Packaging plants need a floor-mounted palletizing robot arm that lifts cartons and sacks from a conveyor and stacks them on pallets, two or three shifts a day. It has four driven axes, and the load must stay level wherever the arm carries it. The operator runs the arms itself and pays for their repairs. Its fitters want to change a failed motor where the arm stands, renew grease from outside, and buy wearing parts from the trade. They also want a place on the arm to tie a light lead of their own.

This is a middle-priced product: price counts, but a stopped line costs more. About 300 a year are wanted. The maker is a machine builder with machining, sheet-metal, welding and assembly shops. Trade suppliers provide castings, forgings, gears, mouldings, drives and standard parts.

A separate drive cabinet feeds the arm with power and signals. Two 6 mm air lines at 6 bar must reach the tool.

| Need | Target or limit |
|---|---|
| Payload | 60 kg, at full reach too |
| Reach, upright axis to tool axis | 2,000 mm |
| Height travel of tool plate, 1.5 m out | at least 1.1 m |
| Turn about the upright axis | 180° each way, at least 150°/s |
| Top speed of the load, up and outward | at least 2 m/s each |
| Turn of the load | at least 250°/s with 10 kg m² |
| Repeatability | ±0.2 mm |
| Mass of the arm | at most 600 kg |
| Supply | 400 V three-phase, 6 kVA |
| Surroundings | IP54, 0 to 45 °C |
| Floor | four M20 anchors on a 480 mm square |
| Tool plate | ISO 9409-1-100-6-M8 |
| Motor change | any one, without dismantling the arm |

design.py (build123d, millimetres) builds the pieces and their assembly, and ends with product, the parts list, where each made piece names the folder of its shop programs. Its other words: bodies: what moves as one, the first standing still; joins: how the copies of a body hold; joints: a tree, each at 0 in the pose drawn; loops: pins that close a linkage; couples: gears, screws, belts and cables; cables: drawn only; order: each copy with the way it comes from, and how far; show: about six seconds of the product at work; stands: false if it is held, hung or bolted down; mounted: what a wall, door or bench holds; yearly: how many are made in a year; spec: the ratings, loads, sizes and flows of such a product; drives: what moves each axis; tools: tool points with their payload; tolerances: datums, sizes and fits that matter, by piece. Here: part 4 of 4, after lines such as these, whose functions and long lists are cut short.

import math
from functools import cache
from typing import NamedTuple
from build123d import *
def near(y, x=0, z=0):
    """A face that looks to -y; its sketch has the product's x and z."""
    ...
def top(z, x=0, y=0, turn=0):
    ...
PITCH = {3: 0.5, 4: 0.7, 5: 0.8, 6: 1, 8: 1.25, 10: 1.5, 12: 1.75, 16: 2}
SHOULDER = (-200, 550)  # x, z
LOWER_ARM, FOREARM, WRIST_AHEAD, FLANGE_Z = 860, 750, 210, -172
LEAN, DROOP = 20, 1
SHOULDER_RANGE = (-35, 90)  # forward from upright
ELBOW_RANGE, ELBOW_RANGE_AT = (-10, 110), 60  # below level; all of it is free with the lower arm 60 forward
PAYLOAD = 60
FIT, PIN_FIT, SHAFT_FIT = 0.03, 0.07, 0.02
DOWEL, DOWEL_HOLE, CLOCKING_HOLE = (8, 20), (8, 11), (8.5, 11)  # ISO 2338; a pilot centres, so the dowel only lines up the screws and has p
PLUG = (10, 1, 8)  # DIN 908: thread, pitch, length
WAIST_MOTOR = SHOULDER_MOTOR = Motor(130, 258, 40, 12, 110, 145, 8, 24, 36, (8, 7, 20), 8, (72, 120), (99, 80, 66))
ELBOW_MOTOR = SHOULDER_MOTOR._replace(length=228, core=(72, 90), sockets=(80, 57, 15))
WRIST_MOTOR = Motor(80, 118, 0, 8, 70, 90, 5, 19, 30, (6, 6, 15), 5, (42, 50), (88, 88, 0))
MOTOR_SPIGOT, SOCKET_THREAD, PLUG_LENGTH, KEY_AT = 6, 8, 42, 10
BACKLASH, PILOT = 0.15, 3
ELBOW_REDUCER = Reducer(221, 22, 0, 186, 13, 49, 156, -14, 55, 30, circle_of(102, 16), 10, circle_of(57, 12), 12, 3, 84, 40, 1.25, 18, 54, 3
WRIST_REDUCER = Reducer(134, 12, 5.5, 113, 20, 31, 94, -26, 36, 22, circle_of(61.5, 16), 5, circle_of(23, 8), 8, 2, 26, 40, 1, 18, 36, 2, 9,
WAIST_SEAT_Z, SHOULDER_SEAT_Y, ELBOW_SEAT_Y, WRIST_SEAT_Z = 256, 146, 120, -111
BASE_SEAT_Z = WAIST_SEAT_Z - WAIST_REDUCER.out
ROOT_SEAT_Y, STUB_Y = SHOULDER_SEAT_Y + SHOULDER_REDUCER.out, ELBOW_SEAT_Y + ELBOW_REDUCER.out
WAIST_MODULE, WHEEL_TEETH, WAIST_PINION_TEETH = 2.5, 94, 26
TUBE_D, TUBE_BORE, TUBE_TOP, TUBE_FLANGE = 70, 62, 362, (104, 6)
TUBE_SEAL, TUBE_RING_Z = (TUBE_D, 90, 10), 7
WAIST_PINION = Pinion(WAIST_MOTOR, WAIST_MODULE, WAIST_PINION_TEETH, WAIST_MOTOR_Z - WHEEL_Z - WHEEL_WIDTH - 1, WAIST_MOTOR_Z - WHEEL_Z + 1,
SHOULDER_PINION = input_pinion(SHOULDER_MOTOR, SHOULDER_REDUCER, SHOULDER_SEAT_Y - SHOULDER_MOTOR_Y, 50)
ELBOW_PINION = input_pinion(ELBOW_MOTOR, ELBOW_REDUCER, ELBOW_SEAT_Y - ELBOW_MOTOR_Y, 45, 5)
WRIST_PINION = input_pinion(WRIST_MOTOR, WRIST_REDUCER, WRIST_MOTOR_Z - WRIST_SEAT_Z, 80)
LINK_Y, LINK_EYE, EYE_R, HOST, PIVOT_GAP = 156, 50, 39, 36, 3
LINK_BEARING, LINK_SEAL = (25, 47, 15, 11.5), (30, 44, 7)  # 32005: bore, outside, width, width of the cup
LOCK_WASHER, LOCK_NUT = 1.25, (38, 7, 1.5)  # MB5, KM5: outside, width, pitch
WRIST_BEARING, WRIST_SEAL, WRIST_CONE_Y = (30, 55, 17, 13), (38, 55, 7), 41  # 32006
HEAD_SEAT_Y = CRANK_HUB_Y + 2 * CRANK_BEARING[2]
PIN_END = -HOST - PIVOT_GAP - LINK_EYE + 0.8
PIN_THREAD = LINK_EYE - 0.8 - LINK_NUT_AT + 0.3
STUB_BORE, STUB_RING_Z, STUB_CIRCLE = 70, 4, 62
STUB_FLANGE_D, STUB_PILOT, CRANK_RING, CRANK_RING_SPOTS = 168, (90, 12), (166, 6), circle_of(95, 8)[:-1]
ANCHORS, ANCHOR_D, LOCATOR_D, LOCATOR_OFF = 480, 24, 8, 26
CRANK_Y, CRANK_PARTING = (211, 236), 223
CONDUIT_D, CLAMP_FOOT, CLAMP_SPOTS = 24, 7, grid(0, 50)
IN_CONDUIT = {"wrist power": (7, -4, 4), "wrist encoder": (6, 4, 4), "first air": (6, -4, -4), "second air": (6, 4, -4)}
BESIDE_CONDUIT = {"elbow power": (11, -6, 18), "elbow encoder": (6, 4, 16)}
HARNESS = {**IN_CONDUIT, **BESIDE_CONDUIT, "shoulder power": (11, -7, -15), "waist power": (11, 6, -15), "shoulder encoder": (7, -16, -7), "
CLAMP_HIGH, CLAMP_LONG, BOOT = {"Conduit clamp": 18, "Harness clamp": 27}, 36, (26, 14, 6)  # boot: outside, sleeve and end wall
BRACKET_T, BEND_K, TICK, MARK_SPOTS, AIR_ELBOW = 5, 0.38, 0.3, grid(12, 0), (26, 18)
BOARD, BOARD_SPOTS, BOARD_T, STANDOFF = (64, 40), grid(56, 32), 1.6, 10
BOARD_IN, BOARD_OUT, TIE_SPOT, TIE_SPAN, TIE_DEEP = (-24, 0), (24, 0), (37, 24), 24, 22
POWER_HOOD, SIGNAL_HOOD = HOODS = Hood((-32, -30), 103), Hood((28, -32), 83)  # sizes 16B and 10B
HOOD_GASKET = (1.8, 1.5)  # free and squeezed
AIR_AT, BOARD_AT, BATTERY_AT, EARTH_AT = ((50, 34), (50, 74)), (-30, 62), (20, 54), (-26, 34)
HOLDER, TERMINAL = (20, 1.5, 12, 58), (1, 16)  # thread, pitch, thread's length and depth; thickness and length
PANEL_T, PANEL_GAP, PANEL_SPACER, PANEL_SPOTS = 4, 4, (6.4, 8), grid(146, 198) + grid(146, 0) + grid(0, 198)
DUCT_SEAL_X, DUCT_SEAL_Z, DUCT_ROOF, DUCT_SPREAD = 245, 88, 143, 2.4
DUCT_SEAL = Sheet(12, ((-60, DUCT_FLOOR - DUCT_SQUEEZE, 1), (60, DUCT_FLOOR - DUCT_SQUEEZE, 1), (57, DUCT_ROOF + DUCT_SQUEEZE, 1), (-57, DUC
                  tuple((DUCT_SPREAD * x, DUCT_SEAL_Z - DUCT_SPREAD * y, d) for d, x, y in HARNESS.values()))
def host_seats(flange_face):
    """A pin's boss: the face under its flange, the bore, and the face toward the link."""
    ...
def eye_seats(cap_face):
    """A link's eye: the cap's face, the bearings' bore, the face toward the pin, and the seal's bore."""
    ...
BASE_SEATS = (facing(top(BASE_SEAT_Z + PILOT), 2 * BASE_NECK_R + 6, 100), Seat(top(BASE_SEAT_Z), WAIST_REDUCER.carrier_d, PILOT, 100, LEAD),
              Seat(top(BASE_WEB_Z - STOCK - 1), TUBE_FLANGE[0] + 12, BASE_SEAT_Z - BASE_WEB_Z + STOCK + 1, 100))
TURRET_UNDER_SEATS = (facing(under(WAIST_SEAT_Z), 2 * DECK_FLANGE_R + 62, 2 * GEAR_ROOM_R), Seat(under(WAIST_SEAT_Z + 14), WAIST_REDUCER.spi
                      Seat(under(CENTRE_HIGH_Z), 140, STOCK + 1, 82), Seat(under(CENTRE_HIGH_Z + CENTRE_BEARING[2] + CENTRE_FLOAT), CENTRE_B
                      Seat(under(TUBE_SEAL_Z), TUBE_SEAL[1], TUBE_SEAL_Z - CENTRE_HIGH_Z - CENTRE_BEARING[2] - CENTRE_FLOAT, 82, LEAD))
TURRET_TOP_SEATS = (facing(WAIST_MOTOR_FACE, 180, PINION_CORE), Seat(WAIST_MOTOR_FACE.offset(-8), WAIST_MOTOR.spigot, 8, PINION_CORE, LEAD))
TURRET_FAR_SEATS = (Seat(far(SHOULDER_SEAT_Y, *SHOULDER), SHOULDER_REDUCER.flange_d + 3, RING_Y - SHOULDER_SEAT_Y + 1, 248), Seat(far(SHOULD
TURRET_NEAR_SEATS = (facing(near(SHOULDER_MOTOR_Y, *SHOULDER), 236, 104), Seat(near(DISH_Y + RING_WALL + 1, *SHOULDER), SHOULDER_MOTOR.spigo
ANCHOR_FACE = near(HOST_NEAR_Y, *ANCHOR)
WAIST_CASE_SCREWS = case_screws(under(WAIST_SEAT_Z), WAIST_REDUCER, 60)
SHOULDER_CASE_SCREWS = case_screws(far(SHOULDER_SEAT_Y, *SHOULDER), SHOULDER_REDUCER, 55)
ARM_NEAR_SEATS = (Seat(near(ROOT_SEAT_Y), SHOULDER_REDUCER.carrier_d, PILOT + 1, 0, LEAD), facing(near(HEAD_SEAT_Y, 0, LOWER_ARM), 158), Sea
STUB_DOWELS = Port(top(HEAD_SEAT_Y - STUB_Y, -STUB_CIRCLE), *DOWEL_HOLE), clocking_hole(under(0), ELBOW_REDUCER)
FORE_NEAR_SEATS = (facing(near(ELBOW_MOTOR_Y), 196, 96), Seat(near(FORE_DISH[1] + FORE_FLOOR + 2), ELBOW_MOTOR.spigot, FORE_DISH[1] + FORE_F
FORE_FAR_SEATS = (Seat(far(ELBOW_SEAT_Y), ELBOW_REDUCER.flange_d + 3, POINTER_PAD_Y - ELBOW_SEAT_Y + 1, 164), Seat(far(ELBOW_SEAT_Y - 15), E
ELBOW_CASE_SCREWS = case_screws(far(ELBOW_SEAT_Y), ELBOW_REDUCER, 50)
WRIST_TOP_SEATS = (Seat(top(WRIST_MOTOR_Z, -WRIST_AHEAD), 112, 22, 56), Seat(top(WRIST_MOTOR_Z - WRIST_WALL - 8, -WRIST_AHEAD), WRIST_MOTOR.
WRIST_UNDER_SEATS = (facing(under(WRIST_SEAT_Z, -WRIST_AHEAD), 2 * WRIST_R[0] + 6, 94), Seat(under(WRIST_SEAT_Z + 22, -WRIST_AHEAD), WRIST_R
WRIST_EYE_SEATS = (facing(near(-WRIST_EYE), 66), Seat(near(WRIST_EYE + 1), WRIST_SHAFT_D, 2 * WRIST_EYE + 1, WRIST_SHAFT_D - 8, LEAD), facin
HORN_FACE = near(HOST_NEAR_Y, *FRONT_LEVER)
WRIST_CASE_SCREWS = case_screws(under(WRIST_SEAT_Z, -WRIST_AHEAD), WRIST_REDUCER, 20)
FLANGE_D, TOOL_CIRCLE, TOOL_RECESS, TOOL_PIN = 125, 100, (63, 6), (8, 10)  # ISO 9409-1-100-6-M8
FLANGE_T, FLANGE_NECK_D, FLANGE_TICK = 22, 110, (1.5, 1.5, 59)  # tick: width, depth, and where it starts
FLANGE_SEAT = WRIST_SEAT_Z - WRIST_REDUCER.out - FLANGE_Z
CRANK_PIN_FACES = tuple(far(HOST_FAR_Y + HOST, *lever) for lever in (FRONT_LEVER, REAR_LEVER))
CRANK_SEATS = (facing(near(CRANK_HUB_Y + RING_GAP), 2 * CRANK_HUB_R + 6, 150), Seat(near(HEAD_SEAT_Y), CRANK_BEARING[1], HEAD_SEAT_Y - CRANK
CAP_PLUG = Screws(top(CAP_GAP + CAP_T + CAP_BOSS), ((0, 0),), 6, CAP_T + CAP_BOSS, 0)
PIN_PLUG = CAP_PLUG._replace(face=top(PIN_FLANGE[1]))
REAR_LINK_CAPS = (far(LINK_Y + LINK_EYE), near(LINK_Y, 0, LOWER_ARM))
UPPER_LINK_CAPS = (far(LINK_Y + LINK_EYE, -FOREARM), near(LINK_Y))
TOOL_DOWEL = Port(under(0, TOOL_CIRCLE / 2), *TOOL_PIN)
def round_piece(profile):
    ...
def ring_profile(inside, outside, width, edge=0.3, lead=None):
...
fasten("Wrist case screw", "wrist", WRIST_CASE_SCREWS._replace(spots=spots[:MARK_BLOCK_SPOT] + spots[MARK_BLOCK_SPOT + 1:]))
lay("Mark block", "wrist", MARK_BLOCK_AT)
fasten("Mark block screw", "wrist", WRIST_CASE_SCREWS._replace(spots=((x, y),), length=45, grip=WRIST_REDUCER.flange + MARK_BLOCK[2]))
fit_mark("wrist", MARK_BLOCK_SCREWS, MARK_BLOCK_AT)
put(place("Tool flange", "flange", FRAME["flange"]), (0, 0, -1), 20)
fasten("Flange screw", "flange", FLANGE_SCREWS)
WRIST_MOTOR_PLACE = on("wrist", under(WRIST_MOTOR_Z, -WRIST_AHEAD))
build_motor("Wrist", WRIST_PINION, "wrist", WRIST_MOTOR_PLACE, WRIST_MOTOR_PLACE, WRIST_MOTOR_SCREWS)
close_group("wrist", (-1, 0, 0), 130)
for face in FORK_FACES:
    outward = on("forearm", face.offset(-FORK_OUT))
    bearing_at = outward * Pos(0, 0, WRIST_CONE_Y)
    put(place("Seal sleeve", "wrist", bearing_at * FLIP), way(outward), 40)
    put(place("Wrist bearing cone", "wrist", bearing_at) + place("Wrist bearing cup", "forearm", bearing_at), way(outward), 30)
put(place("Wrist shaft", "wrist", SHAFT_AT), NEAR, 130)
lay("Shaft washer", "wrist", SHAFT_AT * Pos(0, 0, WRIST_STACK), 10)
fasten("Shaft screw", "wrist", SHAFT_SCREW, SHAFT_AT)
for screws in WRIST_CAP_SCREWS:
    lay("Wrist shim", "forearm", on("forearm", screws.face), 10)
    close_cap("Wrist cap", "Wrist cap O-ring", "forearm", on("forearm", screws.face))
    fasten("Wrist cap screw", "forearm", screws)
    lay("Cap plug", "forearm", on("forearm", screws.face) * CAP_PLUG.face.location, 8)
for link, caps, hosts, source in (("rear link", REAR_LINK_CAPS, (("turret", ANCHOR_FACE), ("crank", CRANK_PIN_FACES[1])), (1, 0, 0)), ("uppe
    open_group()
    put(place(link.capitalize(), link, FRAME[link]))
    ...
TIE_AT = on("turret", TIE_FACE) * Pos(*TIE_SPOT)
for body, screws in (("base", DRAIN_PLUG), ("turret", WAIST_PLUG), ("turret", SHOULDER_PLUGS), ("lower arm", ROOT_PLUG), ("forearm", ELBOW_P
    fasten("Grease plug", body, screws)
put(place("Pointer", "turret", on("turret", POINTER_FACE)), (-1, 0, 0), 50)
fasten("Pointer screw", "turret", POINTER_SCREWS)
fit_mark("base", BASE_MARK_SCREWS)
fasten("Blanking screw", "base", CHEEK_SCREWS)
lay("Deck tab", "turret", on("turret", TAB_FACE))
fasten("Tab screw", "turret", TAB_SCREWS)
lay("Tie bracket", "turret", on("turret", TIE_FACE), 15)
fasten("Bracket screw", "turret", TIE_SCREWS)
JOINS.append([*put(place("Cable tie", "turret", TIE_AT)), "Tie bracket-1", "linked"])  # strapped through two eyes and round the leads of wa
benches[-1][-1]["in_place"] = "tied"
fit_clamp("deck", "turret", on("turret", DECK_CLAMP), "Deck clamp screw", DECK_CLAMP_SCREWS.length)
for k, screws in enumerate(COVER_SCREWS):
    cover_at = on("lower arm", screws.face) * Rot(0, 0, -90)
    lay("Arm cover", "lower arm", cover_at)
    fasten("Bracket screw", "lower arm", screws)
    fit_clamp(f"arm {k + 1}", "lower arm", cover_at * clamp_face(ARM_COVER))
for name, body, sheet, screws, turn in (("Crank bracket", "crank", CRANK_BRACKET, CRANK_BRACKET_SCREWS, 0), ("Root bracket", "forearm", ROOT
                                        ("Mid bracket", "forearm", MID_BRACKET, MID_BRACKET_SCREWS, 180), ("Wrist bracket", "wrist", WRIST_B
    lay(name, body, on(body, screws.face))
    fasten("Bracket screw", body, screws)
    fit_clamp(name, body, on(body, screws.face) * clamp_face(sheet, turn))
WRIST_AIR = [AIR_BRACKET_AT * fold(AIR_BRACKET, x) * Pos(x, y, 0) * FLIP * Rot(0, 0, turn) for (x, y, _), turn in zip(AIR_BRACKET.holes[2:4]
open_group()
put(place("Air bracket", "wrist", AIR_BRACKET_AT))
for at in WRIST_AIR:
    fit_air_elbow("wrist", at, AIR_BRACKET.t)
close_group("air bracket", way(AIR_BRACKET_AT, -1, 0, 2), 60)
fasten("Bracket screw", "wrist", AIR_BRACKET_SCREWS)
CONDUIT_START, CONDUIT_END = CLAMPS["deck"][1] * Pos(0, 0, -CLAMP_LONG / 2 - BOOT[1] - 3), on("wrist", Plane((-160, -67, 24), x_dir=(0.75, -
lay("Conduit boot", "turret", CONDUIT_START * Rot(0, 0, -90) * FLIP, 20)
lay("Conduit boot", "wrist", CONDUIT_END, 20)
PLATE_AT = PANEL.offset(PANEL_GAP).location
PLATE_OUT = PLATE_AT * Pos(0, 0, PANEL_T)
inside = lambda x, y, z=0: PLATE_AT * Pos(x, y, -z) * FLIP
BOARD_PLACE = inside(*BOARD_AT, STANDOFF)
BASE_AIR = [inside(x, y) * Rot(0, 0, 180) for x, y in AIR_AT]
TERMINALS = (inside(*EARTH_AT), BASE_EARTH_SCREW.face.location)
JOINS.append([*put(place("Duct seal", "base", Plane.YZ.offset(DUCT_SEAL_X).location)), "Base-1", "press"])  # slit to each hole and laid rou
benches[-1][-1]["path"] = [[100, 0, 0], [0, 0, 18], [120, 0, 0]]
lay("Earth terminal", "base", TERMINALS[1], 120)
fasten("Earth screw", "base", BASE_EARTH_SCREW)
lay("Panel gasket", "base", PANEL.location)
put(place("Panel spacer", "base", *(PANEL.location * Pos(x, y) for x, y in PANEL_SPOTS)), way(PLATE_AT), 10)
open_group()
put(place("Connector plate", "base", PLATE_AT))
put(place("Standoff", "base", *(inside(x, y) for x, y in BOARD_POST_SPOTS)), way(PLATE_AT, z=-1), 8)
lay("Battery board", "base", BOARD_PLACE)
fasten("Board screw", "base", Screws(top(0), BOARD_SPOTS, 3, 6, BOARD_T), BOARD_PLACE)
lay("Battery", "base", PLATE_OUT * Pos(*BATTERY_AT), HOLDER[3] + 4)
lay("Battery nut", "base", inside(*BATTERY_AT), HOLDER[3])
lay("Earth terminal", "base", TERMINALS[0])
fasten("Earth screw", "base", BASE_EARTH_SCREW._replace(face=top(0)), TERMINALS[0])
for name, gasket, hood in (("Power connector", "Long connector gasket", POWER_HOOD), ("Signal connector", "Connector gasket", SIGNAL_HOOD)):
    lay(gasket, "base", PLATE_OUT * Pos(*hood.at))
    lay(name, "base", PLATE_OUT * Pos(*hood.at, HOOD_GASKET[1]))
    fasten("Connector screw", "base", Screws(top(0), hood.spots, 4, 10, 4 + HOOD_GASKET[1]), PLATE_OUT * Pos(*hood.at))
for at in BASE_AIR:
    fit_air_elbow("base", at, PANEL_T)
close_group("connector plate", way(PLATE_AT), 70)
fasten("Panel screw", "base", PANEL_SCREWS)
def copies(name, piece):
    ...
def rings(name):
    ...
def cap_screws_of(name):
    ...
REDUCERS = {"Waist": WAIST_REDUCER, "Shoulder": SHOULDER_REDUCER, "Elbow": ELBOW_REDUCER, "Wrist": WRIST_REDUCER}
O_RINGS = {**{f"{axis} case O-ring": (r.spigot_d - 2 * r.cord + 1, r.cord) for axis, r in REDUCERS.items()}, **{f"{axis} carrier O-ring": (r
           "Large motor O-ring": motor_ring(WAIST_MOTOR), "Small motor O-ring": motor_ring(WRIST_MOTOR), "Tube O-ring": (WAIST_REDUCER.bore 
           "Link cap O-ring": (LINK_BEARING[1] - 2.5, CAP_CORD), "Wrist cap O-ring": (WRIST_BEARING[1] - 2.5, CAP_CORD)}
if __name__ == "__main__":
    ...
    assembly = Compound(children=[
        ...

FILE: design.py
        *copies("Power connector", make_connector(POWER_HOOD)),  # Power connector
        *copies("Signal connector", make_connector(SIGNAL_HOOD)),  # Signal connector
        *copies("Long connector gasket", make_connector_gasket(POWER_HOOD)),  # Long connector gasket
        *copies("Connector gasket", make_connector_gasket(SIGNAL_HOOD)),  # Connector gasket
        *copies("Air elbow", make_air_elbow()),  # Air elbow
        *copies("Air elbow nut", thin_nut(12, 18, 6)),  # Air elbow nut
        *copies("Standoff", make_standoff()),  # Standoff
        *copies("Battery", make_battery()),  # Battery
        *copies("Battery nut", thin_nut(HOLDER[0], 24, 5)),  # Battery nut
        *copies("Earth terminal", make_earth_terminal()),  # Earth terminal
        *copies("Panel spacer", round_piece(ring_profile(*PANEL_SPACER, PANEL_GAP, 0.1))),  # Panel spacer
        *copies("Link cap screw", countersunk_screw(*SCREW_SIZES["Link cap screw"])),  # Link cap screw
        *copies("Shaft screw", countersunk_screw(*SCREW_SIZES["Shaft screw"])),  # Shaft screw
        *copies("Blanking screw", button_screw(*SCREW_SIZES["Blanking screw"])),  # Blanking screw
        *copies("Dowel", make_dowel()),  # Dowel
        *rings("Waist case O-ring"),  # Waist case O-ring
        *rings("Waist carrier O-ring"),  # Waist carrier O-ring
        *rings("Shoulder case O-ring"),  # Shoulder case O-ring
        *rings("Shoulder carrier O-ring"),  # Shoulder carrier O-ring
        *rings("Elbow case O-ring"),  # Elbow case O-ring
        *rings("Elbow carrier O-ring"),  # Elbow carrier O-ring
        *rings("Wrist case O-ring"),  # Wrist case O-ring
        *rings("Wrist carrier O-ring"),  # Wrist carrier O-ring
        *rings("Large motor O-ring"),  # Large motor O-ring
        *rings("Small motor O-ring"),  # Small motor O-ring
        *rings("Tube O-ring"),  # Tube O-ring
        *rings("Stub O-ring"),  # Stub O-ring
        *rings("Link cap O-ring"),  # Link cap O-ring
        *rings("Wrist cap O-ring"),  # Wrist cap O-ring
        *cap_screws_of("Wheel screw"),  # Wheel screw
        *cap_screws_of("Waist case screw"),  # Waist case screw
        *cap_screws_of("Tube screw"),  # Tube screw
        *cap_screws_of("Guard screw"),  # Guard screw
        *cap_screws_of("Waist carrier screw"),  # Waist carrier screw
        *cap_screws_of("Waist pinion screw"),  # Waist pinion screw
        *cap_screws_of("Large motor screw"),  # Large motor screw
        *cap_screws_of("Pad screw"),  # Pad screw
        *cap_screws_of("Mark screw"),  # Mark screw
        *cap_screws_of("Shoulder case screw"),  # Shoulder case screw
        *cap_screws_of("Shoulder carrier screw"),  # Shoulder carrier screw
        *cap_screws_of("Shoulder pinion screw"),  # Shoulder pinion screw
        *cap_screws_of("Ring screw"),  # Ring screw
        *cap_screws_of("Stub screw"),  # Stub screw
        *cap_screws_of("Elbow case screw"),  # Elbow case screw
        *cap_screws_of("Elbow pointer screw"),  # Elbow pointer screw
        *cap_screws_of("Elbow carrier screw"),  # Elbow carrier screw
        *cap_screws_of("Elbow pinion screw"),  # Elbow pinion screw
        *cap_screws_of("Elbow motor screw"),  # Elbow motor screw
        *cap_screws_of("Wrist case screw"),  # Wrist case screw
        *cap_screws_of("Mark block screw"),  # Mark block screw
        *cap_screws_of("Flange screw"),  # Flange screw
        *cap_screws_of("Wrist pinion screw"),  # Wrist pinion screw
        *cap_screws_of("Small motor screw"),  # Small motor screw
        *cap_screws_of("Wrist cap screw"),  # Wrist cap screw
        *cap_screws_of("Pin screw"),  # Pin screw
        *cap_screws_of("Pointer screw"),  # Pointer screw
        *cap_screws_of("Tab screw"),  # Tab screw
        *cap_screws_of("Deck clamp screw"),  # Deck clamp screw
        *cap_screws_of("Bracket screw"),  # Bracket screw
        *cap_screws_of("Clamp screw"),  # Clamp screw
        *cap_screws_of("Board screw"),  # Board screw
        *cap_screws_of("Earth screw"),  # Earth screw
        *cap_screws_of("Connector screw"),  # Connector screw
        *cap_screws_of("Panel screw"),  # Panel screw
    ])


# ---------------------------------------------------------------- product
WHITE, BLACK = "#eeeeee paint", "#262626 paint"
IRON, CAST_ALUMINIUM, GEAR_STEEL, SHAFT_STEEL = "ductile iron", "aluminium A356", "case-hardening steel 16MnCr5", "alloy steel 42CrMo4"
SHEET_STEEL, PLATE_STEEL = "steel DC01", "mild steel S235"
# The foundry delivers the A356 castings in T6
MADE = {
    (IRON, WHITE): ("Base", "Turret", "Lower arm"),
    (CAST_ALUMINIUM, WHITE): ("Forearm", "Wrist housing", "Bell crank", "Rear link", "Upper link"),
    (GEAR_STEEL, "steel"): ("Centre gear", "Waist pinion", "Shoulder pinion", "Elbow pinion", "Wrist pinion"),
    (SHAFT_STEEL, WHITE): ("Link pin", "Crank stub"),
    (SHAFT_STEEL, "steel"): ("Wrist shaft", "Centre wheel"),
    ("steel C45", "blackened steel"): ("Tool flange", "Cable tube"),
    ("steel C45", "steel"): ("Bearing sleeve", "Seal sleeve", "Shaft washer"),
    ("aluminium 6061-T6", WHITE): ("Link cap", "Wrist cap", "Mark block"),
    (SHEET_STEEL, "steel"): ("Wrist shim", "Crank shim"),
    (SHEET_STEEL, WHITE): ("Deck tab", "Zero plate"),
    (PLATE_STEEL, WHITE): ("Bearing ring", "Arm cover", "Connector plate", "Pad plate", "Pointer", "Elbow pointer"),
    (PLATE_STEEL, BLACK): ("Tie bracket", "Crank bracket", "Root bracket", "Mid bracket", "Wrist bracket", "Air bracket"),
    ("acetal (POM)", "black plastic"): ("Cable guard",),
    ("rubber NBR", "#e2e2e2 rubber"): ("Stop pad",),
    ("rubber NBR", "black rubber"): ("Duct seal",),
    ("foam", "black rubber"): ("Panel gasket",),
    ("FR4", "green"): ("Battery board",),
}
pieces = {name: {"folder": name.lower().replace(" ", "_"), "material": material, "finish": finish} for (material, finish), names in MADE.items() for name in names}


def thread(face, d, length, male=False, pitch=None):
    return {"male": male, "d": d, "pitch": pitch or PITCH[d], "from": point(face), "to": point(face, z=-length)}


def threads_of(*patterns):
    return [thread(p.face.location * Pos(x, y), p.d, p.tapped, pitch=p.pitch) for p in patterns for x, y in p.spots]


def bought(name, what, finish="steel", material="steel", **more):
    pieces[name] = {"bought": what, "finish": finish, "material": material, **more}


pieces["Link pin"]["threads"] = [thread(Pos(0, 0, PIN_END + PIN_THREAD), LINK_BEARING[0], PIN_THREAD, True, LOCK_NUT[2]), *threads_of(PIN_PLUG)]

# Axis: pinion, kW, rated N m, brake N m, motor kg, reducer, reducer kg, degrees a second
DRIVES = {"Waist": (WAIST_PINION, 3.8, 18, 24, 14, "RV-200C hollow", 55, 170), "Shoulder": (SHOULDER_PINION, 3.8, 18, 24, 14, "RV-380N", 44, 148),
          "Elbow": (ELBOW_PINION, 2.6, 12.5, 16, 11.5, "RV-125N", 14, 185), "Wrist": (WRIST_PINION, 0.75, 2.4, 3.2, 3, "RV-25N", 3.8, 285)}
RATIOS = {axis: r.ratio * (WHEEL_TEETH / WAIST_PINION_TEETH if axis == "Waist" else 1) for axis, r in REDUCERS.items()}
EFFICIENCY, OVERLOAD, TORQUE_CONSTANT = 0.85, 2.8, 1.45
REDUCER_TORQUE = {"Waist": (1960, 4900), "Shoulder": (3724, 9310), "Elbow": (1225, 3062), "Wrist": (245, 612)}  # N m: rated, and to start and stop
for axis, (p, kw, torque, brake, motor_kg, size, reducer_kg, _) in DRIVES.items():
    m, r = p.motor, REDUCERS[axis]
    motor = f"AC servo motor {m.frame} frame 400 V {kw} kW {torque} N m, {TORQUE_CONSTANT} N m/A, 4000 rpm at most, with short keyed shaft, oil seal, 24 V brake {brake} N m and absolute encoder"
    bought(f"{axis} motor", motor, BLACK, "aluminium", grams=round(750 * motor_kg), threads=[thread(face.offset(SOCKET_THREAD).location, socket_size(m)[1], SOCKET_THREAD, True, 1) for face in socket_faces(m)])
    bought(f"{axis} motor rotor", motor, grams=round(250 * motor_kg), threads=threads_of(shaft_screw(p)))
    reducer = f"cycloidal reducer {size}, ratio {r.ratio:.0f}, rated {REDUCER_TORQUE[axis][0]} N m, with angular contact main bearings and lip seal"
    bought(f"{axis} reducer case", reducer, WHITE, grams=round(470 * reducer_kg))
    bought(f"{axis} reducer carrier", reducer, "blackened steel", grams=round(450 * reducer_kg), threads=threads_of(*carrier_holes(r)))
    bought(f"{axis} spur gear", reducer)
for size, m, plug in (("Large", WAIST_MOTOR, "round motor plug, keyed, 630 V 40 A"), ("Small", WRIST_MOTOR, "M17 motor plug, keyed, 630 V 14 A")):
    bought(f"{size} key", "parallel key DIN 6885 A {}x{}x{}".format(*m.key))
    bought(f"{size} motor plug", plug, BLACK, "zinc", grams=round(m.frame * 0.8), threads=[thread(Pos(0, 0, SOCKET_THREAD), socket_size(m)[1], SOCKET_THREAD, False, 1)])
for name, what, halves in (("Centre bearing", "ball bearing 61816, 80x100x10", ("inner", "outer")), ("Crank bearing", "sealed ball bearing 61828-2RS, 140x175x18", ("inner", "outer")),
                           ("Link bearing", "tapered roller bearing 32005, 25x47x15", ("cone", "cup")), ("Wrist bearing", "tapered roller bearing 32006, 30x55x17", ("cone", "cup"))):
    for half in halves:
        bought(f"{name} {half}", what)
for name, size in (("Tube seal", TUBE_SEAL), ("Link seal", LINK_SEAL), ("Wrist seal", WRIST_SEAL)):
    bought(name, "NBR lip seal {}x{}x{}".format(*size), "black rubber", "rubber NBR")
for name, (d, cord) in O_RINGS.items():
    pieces[name] = {"bought": f"ORING {d:g}x{cord:g}"}
pieces["Dowel"] = {"bought": "ISO2338 {}x{}".format(*DOWEL)}
# The screws of reducers and pins are of class 12.9, those of the motors 8.8; all are held by their preload. In aluminium they have 2.25 d of thread or more.
# The links' caps and the bearing ring stand clear of their faces: their screws are tightened crosswise, to 1 N m (caps) and 2 N m (ring) only, and the thread lock holds them.
PAINTED = ("Pin screw", "Link cap screw", "Wrist cap screw", "Mark block screw", "Ring screw", "Blanking screw")
HEAD_STANDARD = {"Link cap screw": "ISO10642", "Shaft screw": "ISO10642", "Blanking screw": "ISO7380"}
# Thread lock also seals the tapped holes that pass through the connector plate. The paint is masked under the earth terminals.
LOCKED = ("Pad screw", "Pointer screw", "Elbow pointer screw", "Bracket screw", "Tab screw", "Mark screw", "Panel screw", "Connector screw", "Earth screw", "Clamp screw", "Deck clamp screw", "Ring screw", "Board screw", "Link cap screw", "Wrist cap screw", "Wheel screw",
          "Guard screw", "Stub screw", "Shaft screw", *(f"{axis} pinion screw" for axis in DRIVES))
for name, (d, length) in SCREW_SIZES.items():
    finish = WHITE if name in PAINTED else "zinc steel" if d <= 6 and "motor" not in name else "blackened steel"
    pieces[name] = {"bought": f"{HEAD_STANDARD.get(name, 'ISO4762')} M{d}x{length:g}{', thread lock' if name in LOCKED else ''}", "finish": finish}
pieces["Air elbow nut"] = {"bought": "ISO4035 M12x1", "finish": "blackened steel"}
bought("Standoff", f"male-female hexagon standoff M3, {STANDOFF} long, thread lock", "zinc steel", threads=[thread(Pos(0, 0, STANDOFF), 3, 6), thread(Location(), 3, PANEL_T, True)])
bought("Lock nut", "slotted lock nut KM5, M25x1.5", threads=[thread(Pos(0, 0, LOCK_NUT[1]), LINK_BEARING[0], LOCK_NUT[1], False, LOCK_NUT[2])])
bought("Tab washer", "tab washer MB5")
bought("Grease plug", "screw plug DIN 908 M10x1, with thread sealant", "zinc steel", threads=[thread(Location(), PLUG[0], PLUG[2], True, PLUG[1])])
bought("Cap plug", "screw plug M6, with thread sealant", "zinc steel", threads=[thread(Location(), CAP_PLUG.d, CAP_PLUG.length, True)])
bought("Conduit clamp", "conduit support clamp for 24 mm corrugated conduit", "black plastic", "PA6", grams=35)
bought("Harness clamp", "split support clamp for 24 mm corrugated conduit and two cables", "black plastic", "PA6", grams=45)
bought("Conduit boot", "four-way breakout boot for 24 mm conduit, heat-shrunk", "black rubber", "rubber EPDM", grams=6)
bought("Cable tie", "cable tie 3.6 x 140", "black plastic", "PA6")
bought("Power connector", "modular heavy-duty connector 16B, keyed, 12 poles 690 V 40 A, 12 brake poles and earth", "grey paint", "aluminium", grams=320)

bought("Signal connector", "heavy-duty connector 10B, keyed, 42 poles, 250 V 10 A", "grey paint", "aluminium", grams=200)
bought("Long connector gasket", "NBR flange gasket for a 16B housing", "black rubber", "rubber NBR")
bought("Connector gasket", "NBR flange gasket for a 10B housing", "black rubber", "rubber NBR")
bought("Air elbow", "push-in bulkhead elbow for 6 mm air hose, M12x1, with face seal", "black plastic", "brass", grams=25, threads=[thread(Location(), 12, 14, True, 1)])
bought("Battery", "3.6 V AA lithium battery in a sealed panel holder with screw cap", "black plastic", "ABS", grams=35, threads=[thread(Location(), HOLDER[0], HOLDER[2], True, HOLDER[1])])
bought("Battery nut", "lock nut M20x1.5", "black plastic", "PA6", threads=[thread(Pos(0, 0, 5), HOLDER[0], 5, False, HOLDER[1])])
bought("Earth terminal", "toothed crimp ring terminal M4, for 2.5 mm2", "zinc steel", "brass")
bought("Panel spacer", "spacer sleeve {}x{}x{}".format(*PANEL_SPACER, PANEL_GAP), "zinc steel")

# The elbow's range counts from level, and the controller narrows it with the lean of the lower arm; here it counts from that arm, at one lean
# Wrist pivot, crank and links have no drive and no range of their own: the two parallelograms set them.
pose_elbow = ELBOW_RANGE_AT + LEAN + DROOP
joints = [
    hinge("waist", "base", Pos(0, 0, WAIST_SEAT_Z), "turret", range=[-180, 180]),
    hinge("shoulder", "turret", on("turret", near(SHOULDER_SEAT_Y, *SHOULDER)), "lower arm", range=[a + LEAN for a in SHOULDER_RANGE]),
    hinge("elbow", "lower arm", on("forearm", near(ELBOW_SEAT_Y)), "forearm", range=[a - pose_elbow for a in ELBOW_RANGE], after={"shoulder": ELBOW_RANGE_AT + LEAN}),
    hinge("wrist pivot", "forearm", on("wrist", near(0)), "wrist"),
    hinge("flange", "wrist", FRAME["flange"], range=[-360, 360]),
    hinge("crank", "lower arm", on("crank", near(CRANK_PARTING))),
    hinge("rear link", "turret", on("rear link", near(LINK_Y + LINK_EYE / 2))),
    hinge("upper link", "crank", on("upper link", near(LINK_Y + LINK_EYE / 2))),
    hinge("centre gear", "turret", WAIST_AT),
    *GEAR_JOINTS,
]
loops = [{"between": ["rear link", "crank"], "at": point(FRAME["rear link"], 0, LINK_Y + LINK_EYE / 2, LOWER_ARM), "axis": list(NEAR)},
         {"between": ["upper link", "wrist"], "at": point(FRAME["upper link"], -FOREARM, LINK_Y + LINK_EYE / 2), "axis": list(NEAR)}]
for axis, follower, gear, sense in (("Waist", "centre gear", "Centre gear-1", 1), ("Shoulder", "shoulder rotor", "Shoulder pinion-1", -1), ("Elbow", "elbow rotor", "Elbow pinion-1", 1), ("Wrist", "wrist rotor", "Wrist pinion-1", -1)):
    COUPLES.append({"follows": follower, "drive": AXIS_JOINT[axis], "ratio": sense * REDUCERS[axis].ratio, "between": [gear, f"{axis} spur gear-1"], "planet": True})
COUPLES.append({"follows": "waist rotor", "drive": "centre gear", "ratio": -WHEEL_TEETH / WAIST_PINION_TEETH, "between": ["Waist pinion-1", "Centre wheel-1"]})


def aimed(stops):
    """Stops (body, point[, direction]); without a direction it runs from the stop before toward the next."""
    spots = [Vector(*stop[1]) for stop in stops]
    ways = [Vector(*stop[2]) if stop[2:] else (here - before).normalized() + (after - here).normalized() if 0 < k < len(stops) - 1 else after - before
            for k, (stop, before, here, after) in enumerate(zip(stops, spots[:1] + spots, spots, spots[1:] + spots[-1:]))]
    return [(stop[0], spot, along.normalized()) for stop, spot, along in zip(stops, spots, ways)]


def cable(d, *stops, finish="black rubber"):
    return {"d": d, "finish": finish, "through": [[body, point(Pos(spot)), [round(v, 3) for v in along]] for body, spot, along in aimed(stops)]}


def via(body, *spots):
    """Points in the body's frame; three more numbers are a direction."""
    return [(body, point(FRAME[body], *spot[:3]), *([way(FRAME[body], *spot[3:])] if spot[3:] else [])) for spot in spots]


def follow(sections, x=0, y=0):
    """The stops of what lies at that place in the bundle; a section is a body and a frame whose z is the bundle's way."""
    return [(body, point(at, x, y), way(at)) for body, at in sections]


def stretch(start, end, *vias):
    """The bundle's sections from one hold to the next; it rolls evenly between them."""
    stops, planes = aimed([*follow([start]), *vias, *follow([end])]), [Plane(start[1])]
    for _, spot, along in stops[1:]:
        last = planes[-1]
        planes.append(Plane(spot, last.x_dir - (last.z_dir + along) * last.x_dir.dot(along) / (1 + last.z_dir.dot(along)), along))
    roll = planes[-1].x_dir.get_signed_angle(Plane(end[1]).x_dir, planes[-1].z_dir) / (len(stops) - 1)
    return [(stop[0], plane.location * Rot(0, 0, k * roll)) for k, (stop, plane) in enumerate(zip(stops, planes))]


def mouth(clamp, side):
    body, at = CLAMPS[clamp]
    return body, at * Pos(0, 0, side * (CLAMP_LONG / 2 + 1))


def span(first, second, *vias):
    return stretch(mouth(first, 1), mouth(second, -1), *vias)


def into_plug(body, motor, at, socket):
    end = at * socket_faces(motor)[socket].location * Pos(0, 0, plug_length(motor))
    return body, point(end), way(end, z=-1)


def from_connector(hood, x, y):
    back = PLATE_OUT * Pos(*hood.at) * Pos(x, y, HOOD_GASKET[1] - 18)
    return "base", point(back), way(back, z=-1)


def tied(across, deep):
    return "turret", point(TIE_AT, across, 0, -deep), (0, -0.25, 1)


def from_terminal(k):
    return "base", point(TERMINALS[k], TERMINAL[1], 0, 2.6), way(TERMINALS[k], 1, 0, 0)


def air_outlet(body, at, sense):
    return body, point(at, AIR_ELBOW[1], 0, AIR_ELBOW[0]), way(at, sense, 0, 0)


# The cabinet (drives, 24 V supply, two-channel stop circuit that cuts the drives and closes the brakes) is a unit of its own.
# Rail                              Source                      Goes to
# 3 x 400 V, 35 A for 3 s, earth    waist and shoulder drives   power connector, 4 x 2.5 mm2, power plugs of those motors (12 A rated; 351 V at 4000 rpm)
# 3 x 400 V, 24 A for 3 s, earth    elbow drive                 power connector, 4 x 1.5 mm2 beside the conduit, power plug of the elbow motor (9 A rated)
# 3 x 400 V, 5 A for 3 s, earth     wrist drive                 power connector, 4 x 0.5 mm2 in the conduit, power plug of the wrist motor (1.7 A rated)
# 24 V, 0.9 A each                  brake output of each drive  power connector, one more pair in each power cable
# 5 V, 0.15 A each, and data        encoder input of each drive signal connector, shielded pairs, encoder plugs; motor thermistors too
# 3.6 V, 0.2 mA                     battery, by its board       signal connector, one more pair in each encoder cable
# Earth                             cabinet                     power connector, 2.5 mm2 to the plate and to the base; each motor's frame by its cable
# Air, 6 bar, two lines             user's valves               elbows on the connector plate, the conduit, elbows on the wrist
# The leads are torsion cable, good for 180 degrees a metre. They lie bare in a loop under the dome, and twist over 1.2 m between the duct's seal and the turret
DUCT = [("base", Plane((DUCT_SEAL_X + k, 0, DUCT_SEAL_Z), x_dir=FAR, z_dir=(-1, 0, 0)).location) for k in (DUCT_SEAL.t + 4, -4)]
TUBE = [("base", Pos(0, 0, BASE_SEAT_Z - 10)), ("turret", Pos(0, 0, TUBE_TOP - 27))]
WAIST_LOOP = stretch(DUCT[1], TUBE[0], *via("base", (147, 41, 68), (49, 150, 54), (-109, 136, 57), (-187, -53, 50), (-126, -122, 43), (-54, -117, 41), (0, -39, 70)))[1:] + TUBE[1:]
TO_DECK = stretch(TUBE[1], mouth("deck", -1), *via("turret", (9, 29, 408)), *follow([("turret", CONDUIT_START * Pos(0, 0, -BOOT[2] - 2))]))[1:]
# Each span of the conduit is fast in its clamps, and long enough for its joint's whole range with bends of three diameters
TO_ELBOW = [*span("deck", "arm 1", *via("turret", (0, 347, 436), (-148, 391, 505)), *via("lower arm", (-19, 346, 131))), *span("arm 1", "arm 2"),
            *span("arm 2", "Crank bracket", *via("lower arm", (35, 325, 789), (18, 357, 844)), *via("crank", (-92, 495, 66), (-187, 472, 108), (-241, 327, 145))),
            *span("Crank bracket", "Root bracket", *via("crank", (-162, 251, 324, 0.76, 0.28, 0.59), (-27, 306, 352, 0.98, -0.04, -0.18), (24, 285, 337, 0.7, -0.65, -0.34), (48, 233, 315, 0.05, -0.95, -0.31)),
                  *via("crank", (4, 137, 286, -0.58, -0.78, -0.23), (-44, 73, 267, -0.59, -0.78, -0.22)), *via("forearm", (-94, -21, 217, -0.28, -0.51, -0.81))),
            mouth("Root bracket", 1)]
TO_WRIST = [*span("Root bracket", "Mid bracket", *via("forearm", (-132, -25, 58), (-220, -28, 22), (-308, -47, 15)))[1:],
            *span("Mid bracket", "Wrist bracket", *via("forearm", (-490, -89, 7), (-604, -184, -19), (-703, -169, -45))),
            *stretch(mouth("Wrist bracket", 1), ("wrist", CONDUIT_END), *via("wrist", (-117, -68, -11)))]


def lead(name, source, *rest, **more):
    """From the connector plate through the duct, the loop and the cable tube, and as far along the arm as it goes."""
    d, x, y = HARNESS[name]
    arm = [*TO_DECK, *TO_ELBOW, *TO_WRIST, ("wrist", CONDUIT_END * Pos(0, 0, BOOT[2] + 2))] if name in IN_CONDUIT else TO_DECK + TO_ELBOW if name in BESIDE_CONDUIT else []
    return cable(d, *source, *follow(DUCT, DUCT_SPREAD * x, DUCT_SPREAD * y), *follow(WAIST_LOOP + arm, x, y), *rest, **more)


POLES = ((1, "red plastic"), (-1, "black plastic"))
cables = [
    cable(CONDUIT_D, *follow([("turret", CONDUIT_START), TO_DECK[-1], *TO_ELBOW, *TO_WRIST])),
    lead("waist power", [from_connector(POWER_HOOD, 0, 18), *via("base", (321, 1, 127))], *via("turret", (6, -18, 362)), tied(5.6, 9), *via("turret", (-17, -60, 476), (-27, -34, 531)), into_plug("turret", WAIST_MOTOR, WAIST_MOTOR_PLACE, 0)),
    lead("waist encoder", [from_connector(SIGNAL_HOOD, 0, 16), *via("base", (325, 13, 87))], *via("turret", (9, -8, 376)), tied(7.5, 18.3), *via("turret", (-5, -48, 492), (-20, -45, 574)), into_plug("turret", WAIST_MOTOR, WAIST_MOTOR_PLACE, 1)),
    lead("shoulder power", [from_connector(POWER_HOOD, 0, -2), *via("base", (321, -24, 127))], *via("turret", (-7, -18, 364)), tied(-5.6, 9), *via("turret", (-23, -74, 449), (-48, -111, 459)),
         into_plug("turret", SHOULDER_MOTOR, SHOULDER_MOTOR_PLACE, 0)),
    lead("shoulder encoder", [from_connector(SIGNAL_HOOD, 0, -26), *via("base", (326, -52, 87))], *via("turret", (-21, -19, 382)), tied(-7.5, 18.3), *via("turret", (-29, -74, 479), (-40, -143, 492)),
         into_plug("turret", SHOULDER_MOTOR, SHOULDER_MOTOR_PLACE, 1)),
    lead("elbow power", [from_connector(POWER_HOOD, 0, -35), *via("base", (318, -34, 76))], *via("forearm", (-88, -18, 83), (-78, -23, 15), (-77, -21, -84), (-79, -77, -105)), into_plug("forearm", ELBOW_MOTOR, ELBOW_MOTOR_PLACE, 0)),
    lead("elbow encoder", [from_connector(SIGNAL_HOOD, 0, -12), *via("base", (325, -16, 55))], *via("forearm", (-99, -18, 90), (-79, -53, 26), (-70, -90, -53), (-62, -139, -89)), into_plug("forearm", ELBOW_MOTOR, ELBOW_MOTOR_PLACE, 1)),
    lead("wrist power", [from_connector(POWER_HOOD, 0, -19), *via("base", (321, -29, 102))], *via("wrist", (-192, -82, 80), (-203, -131, 109), (-212, -158, 70)), into_plug("wrist", WRIST_MOTOR, WRIST_MOTOR_PLACE, 0)),
    lead("wrist encoder", [from_connector(SIGNAL_HOOD, 0, 2), *via("base", (325, -10, 73))], *via("wrist", (-170, -92, 72), (-167, -149, 90), (-195, -155, 110)), into_plug("wrist", WRIST_MOTOR, WRIST_MOTOR_PLACE, 1)),
    lead("first air", [air_outlet("base", BASE_AIR[0], 1), *via("base", (350, 19, 105), (307, 1, 104))], *via("wrist", (-188, -129, 52), (-229, -153, 31)), air_outlet("wrist", WRIST_AIR[0], -1), finish="black plastic"),
    lead("second air", [air_outlet("base", BASE_AIR[1], 1), *via("base", (353, 59, 100), (306, 27, 104))], *via("wrist", (-164, -117, 87), (-188, -165, 67)), air_outlet("wrist", WRIST_AIR[1], -1), finish="black plastic"),
    *(cable(1.5, ("base", point(inside(*BATTERY_AT, HOLDER[3] - PANEL_T), 0, side), way(inside(0, 0))), ("base", (340, 57 - side, 119)), ("base", point(BOARD_PLACE, BOARD_IN[0], side, BOARD_T + 7), way(BOARD_PLACE, z=-1)), finish=finish)
      for side, finish in POLES),
    *(cable(1.5, ("base", point(BOARD_PLACE, BOARD_OUT[0], side, BOARD_T + 7), way(BOARD_PLACE)), ("base", (367 + 3 * side, 23, 91 + 2 * side)), (*from_connector(SIGNAL_HOOD, -side, 28)[:2], way(PLATE_AT)), finish=finish) for side, finish in POLES),
    cable(4, from_terminal(0), *via("base", (380, 28, 79), (355, 7, 100)), (*from_connector(POWER_HOOD, 10, 35)[:2], way(PLATE_AT)), finish="green plastic"),
    cable(4, from_terminal(1), *via("base", (323, 55, 151), (350, 19, 147)), (*from_connector(POWER_HOOD, -10, 35)[:2], way(PLATE_AT)), finish="green plastic"),
]

# Tolerances. Each piece is measured from the face it seats on, the bore in that face, and a second bore or face.
# A zone is the diameter that an axis lies in. With the spigots' play, no gear mesh closes by more than 0.13; its backlash allows 0.2.
GEAR_ZONE, TURRET_ZONE, FOREARM_ZONE, PIVOT_ZONE = 0.05, 0.07, 0.11, 0.1


def round_fit(face, z, d, zone=0, size="H7"):
    return {"at": point(face.location, z=z), "d": d, "size": size, "ra": 1.6, **({"position": zone} if zone else {})}


def bores(zone, *seats):
    return [round_fit(seat.floor, min(4, seat.height / 2), seat.d, zone) for seat in seats if seat.lead]


def dowel_hole(port):
    return round_fit(port.face, -4, port.d, PIVOT_ZONE)


def skin(seat):
    return point(seat.floor.location, seat.d / 2, 0, min(4, seat.height / 2))


def beside(face, seat):
    """A point of that face, next to the bore."""
    return point(face.location, 0, seat.d / 2 + 3)


def floor_of(seat, rim):
    return point(seat.floor.location, 0, seat.d / 2 - rim)


def link_fits(caps):
    first, second = (eye_seats(cap) for cap in caps)
    return [floor_of(first[1], 0.8), skin(first[1]), skin(second[1])], bores(0, *first) + bores(PIVOT_ZONE, *second)


FITS = {
    "Base": ([floor_of(BASE_SEATS[1], 10), skin(BASE_SEATS[1])], bores(0, *BASE_SEATS)),
    "Turret": ([beside(WAIST_CASE_SCREWS.face, TURRET_UNDER_SEATS[1]), skin(TURRET_UNDER_SEATS[1]), beside(SHOULDER_CASE_SCREWS.face, TURRET_FAR_SEATS[1])],
               bores(0, TURRET_UNDER_SEATS[1]) + bores(TURRET_ZONE, *TURRET_UNDER_SEATS[2:], *TURRET_TOP_SEATS, *TURRET_FAR_SEATS, *TURRET_NEAR_SEATS) + bores(PIVOT_ZONE, *host_seats(ANCHOR_FACE))),
    "Lower arm": ([floor_of(ARM_NEAR_SEATS[0], 5), skin(ARM_NEAR_SEATS[0]), skin(ARM_NEAR_SEATS[2])],
                  bores(0, ARM_NEAR_SEATS[0]) + bores(PIVOT_ZONE, ARM_NEAR_SEATS[2])),
    "Forearm": ([beside(ELBOW_CASE_SCREWS.face, FORE_FAR_SEATS[1]), skin(FORE_FAR_SEATS[1]), skin(FORE_FAR_SEATS[3])],
                bores(0, FORE_FAR_SEATS[1]) + bores(FOREARM_ZONE, FORE_NEAR_SEATS[1]) + bores(PIVOT_ZONE, FORE_FAR_SEATS[3], FORE_NEAR_SEATS[3])),
    "Wrist housing": ([beside(WRIST_CASE_SCREWS.face, WRIST_UNDER_SEATS[1]), skin(WRIST_UNDER_SEATS[1]), skin(WRIST_EYE_SEATS[1])],
                      bores(0, *WRIST_UNDER_SEATS) + bores(GEAR_ZONE, *WRIST_TOP_SEATS) + bores(PIVOT_ZONE, *WRIST_EYE_SEATS, *host_seats(HORN_FACE))),
    "Bell crank": ([floor_of(CRANK_SEATS[1], 2), skin(CRANK_SEATS[1]), skin(host_seats(CRANK_PIN_FACES[0])[1])],
                   bores(0, *CRANK_SEATS) + bores(PIVOT_ZONE, *(seat for face in CRANK_PIN_FACES for seat in host_seats(face)))),
    "Rear link": link_fits(REAR_LINK_CAPS),
    "Upper link": link_fits(UPPER_LINK_CAPS),
    "Crank stub": ([[0, STUB_CIRCLE + 5, HEAD_SEAT_Y - STUB_Y], [0, (STUB_PILOT[0] - FIT) / 2, HEAD_SEAT_Y - STUB_Y + 1.5]],
                   [round_fit(top(0), -PILOT / 2, ELBOW_REDUCER.carrier_d, GEAR_ZONE), dowel_hole(STUB_DOWELS[0])]),
    "Tool flange": ([[0, WRIST_REDUCER.carrier_d / 2 - 5, FLANGE_SEAT], [WRIST_REDUCER.carrier_d / 2, 0, FLANGE_SEAT + 1]],
                    [round_fit(top(FLANGE_SEAT), 1, WRIST_REDUCER.carrier_d), round_fit(top(0), FLANGE_T / 2, FLANGE_D, GEAR_ZONE, "h8"), round_fit(top(0), TOOL_RECESS[1] / 2, TOOL_RECESS[0], GEAR_ZONE), dowel_hole(TOOL_DOWEL)]),
}
tolerances = {name: {"general": "ISO 2768-mK", "datums": datums, "features": features} for name, (datums, features) in FITS.items()}

product = {
    "name": "Four-axis palletizing robot arm, 60 kg, 2000 mm",
    "yearly": 300,
    "pieces": pieces,
    "bodies": BODIES,
    "joins": JOINS,
    "joints": joints,
    "loops": loops,
    "couples": COUPLES,
    "drives": [{"joint": AXIS_JOINT[axis], "by": [f"{axis} motor-1", f"{axis} motor rotor-1"], "speed": d[7], "brake": True,
                "rated": min(round(d[2] * RATIOS[axis] * EFFICIENCY), REDUCER_TORQUE[axis][0]), "peak": min(round(OVERLOAD * d[2] * RATIOS[axis] * EFFICIENCY), REDUCER_TORQUE[axis][1])}
               for axis, d in DRIVES.items()],
    "tools": [{"on": "Tool flange-1", "at": point(FRAME["flange"]), "payload_kg": PAYLOAD}],
    "cables": cables,
    "order": benches[0],
    "tolerances": tolerances,
    "show": [{"move": {"shoulder": 55, "elbow": -5}, "seconds": 1.2}, {"move": {"shoulder": 20, "elbow": -10}, "seconds": 0.8}, {"move": {"waist": 180, "flange": -180}, "seconds": 1.6},
             {"move": {"shoulder": 85, "elbow": -45, "flange": -90}, "seconds": 1.2}, {"move": {"waist": 0, "shoulder": 0, "elbow": 0, "flange": 0}, "seconds": 1.8}],
    "stands": False,
    "mounted": ["Base-1"],
    "spec": {"grams": 500000, "ip": 54, "volts": 400, "watts": 6000, "ambient": 45, "mates": [["Tool flange-1", f"PCD {TOOL_CIRCLE}"], ["Base-1", f"holes {ANCHORS}"]]},
}
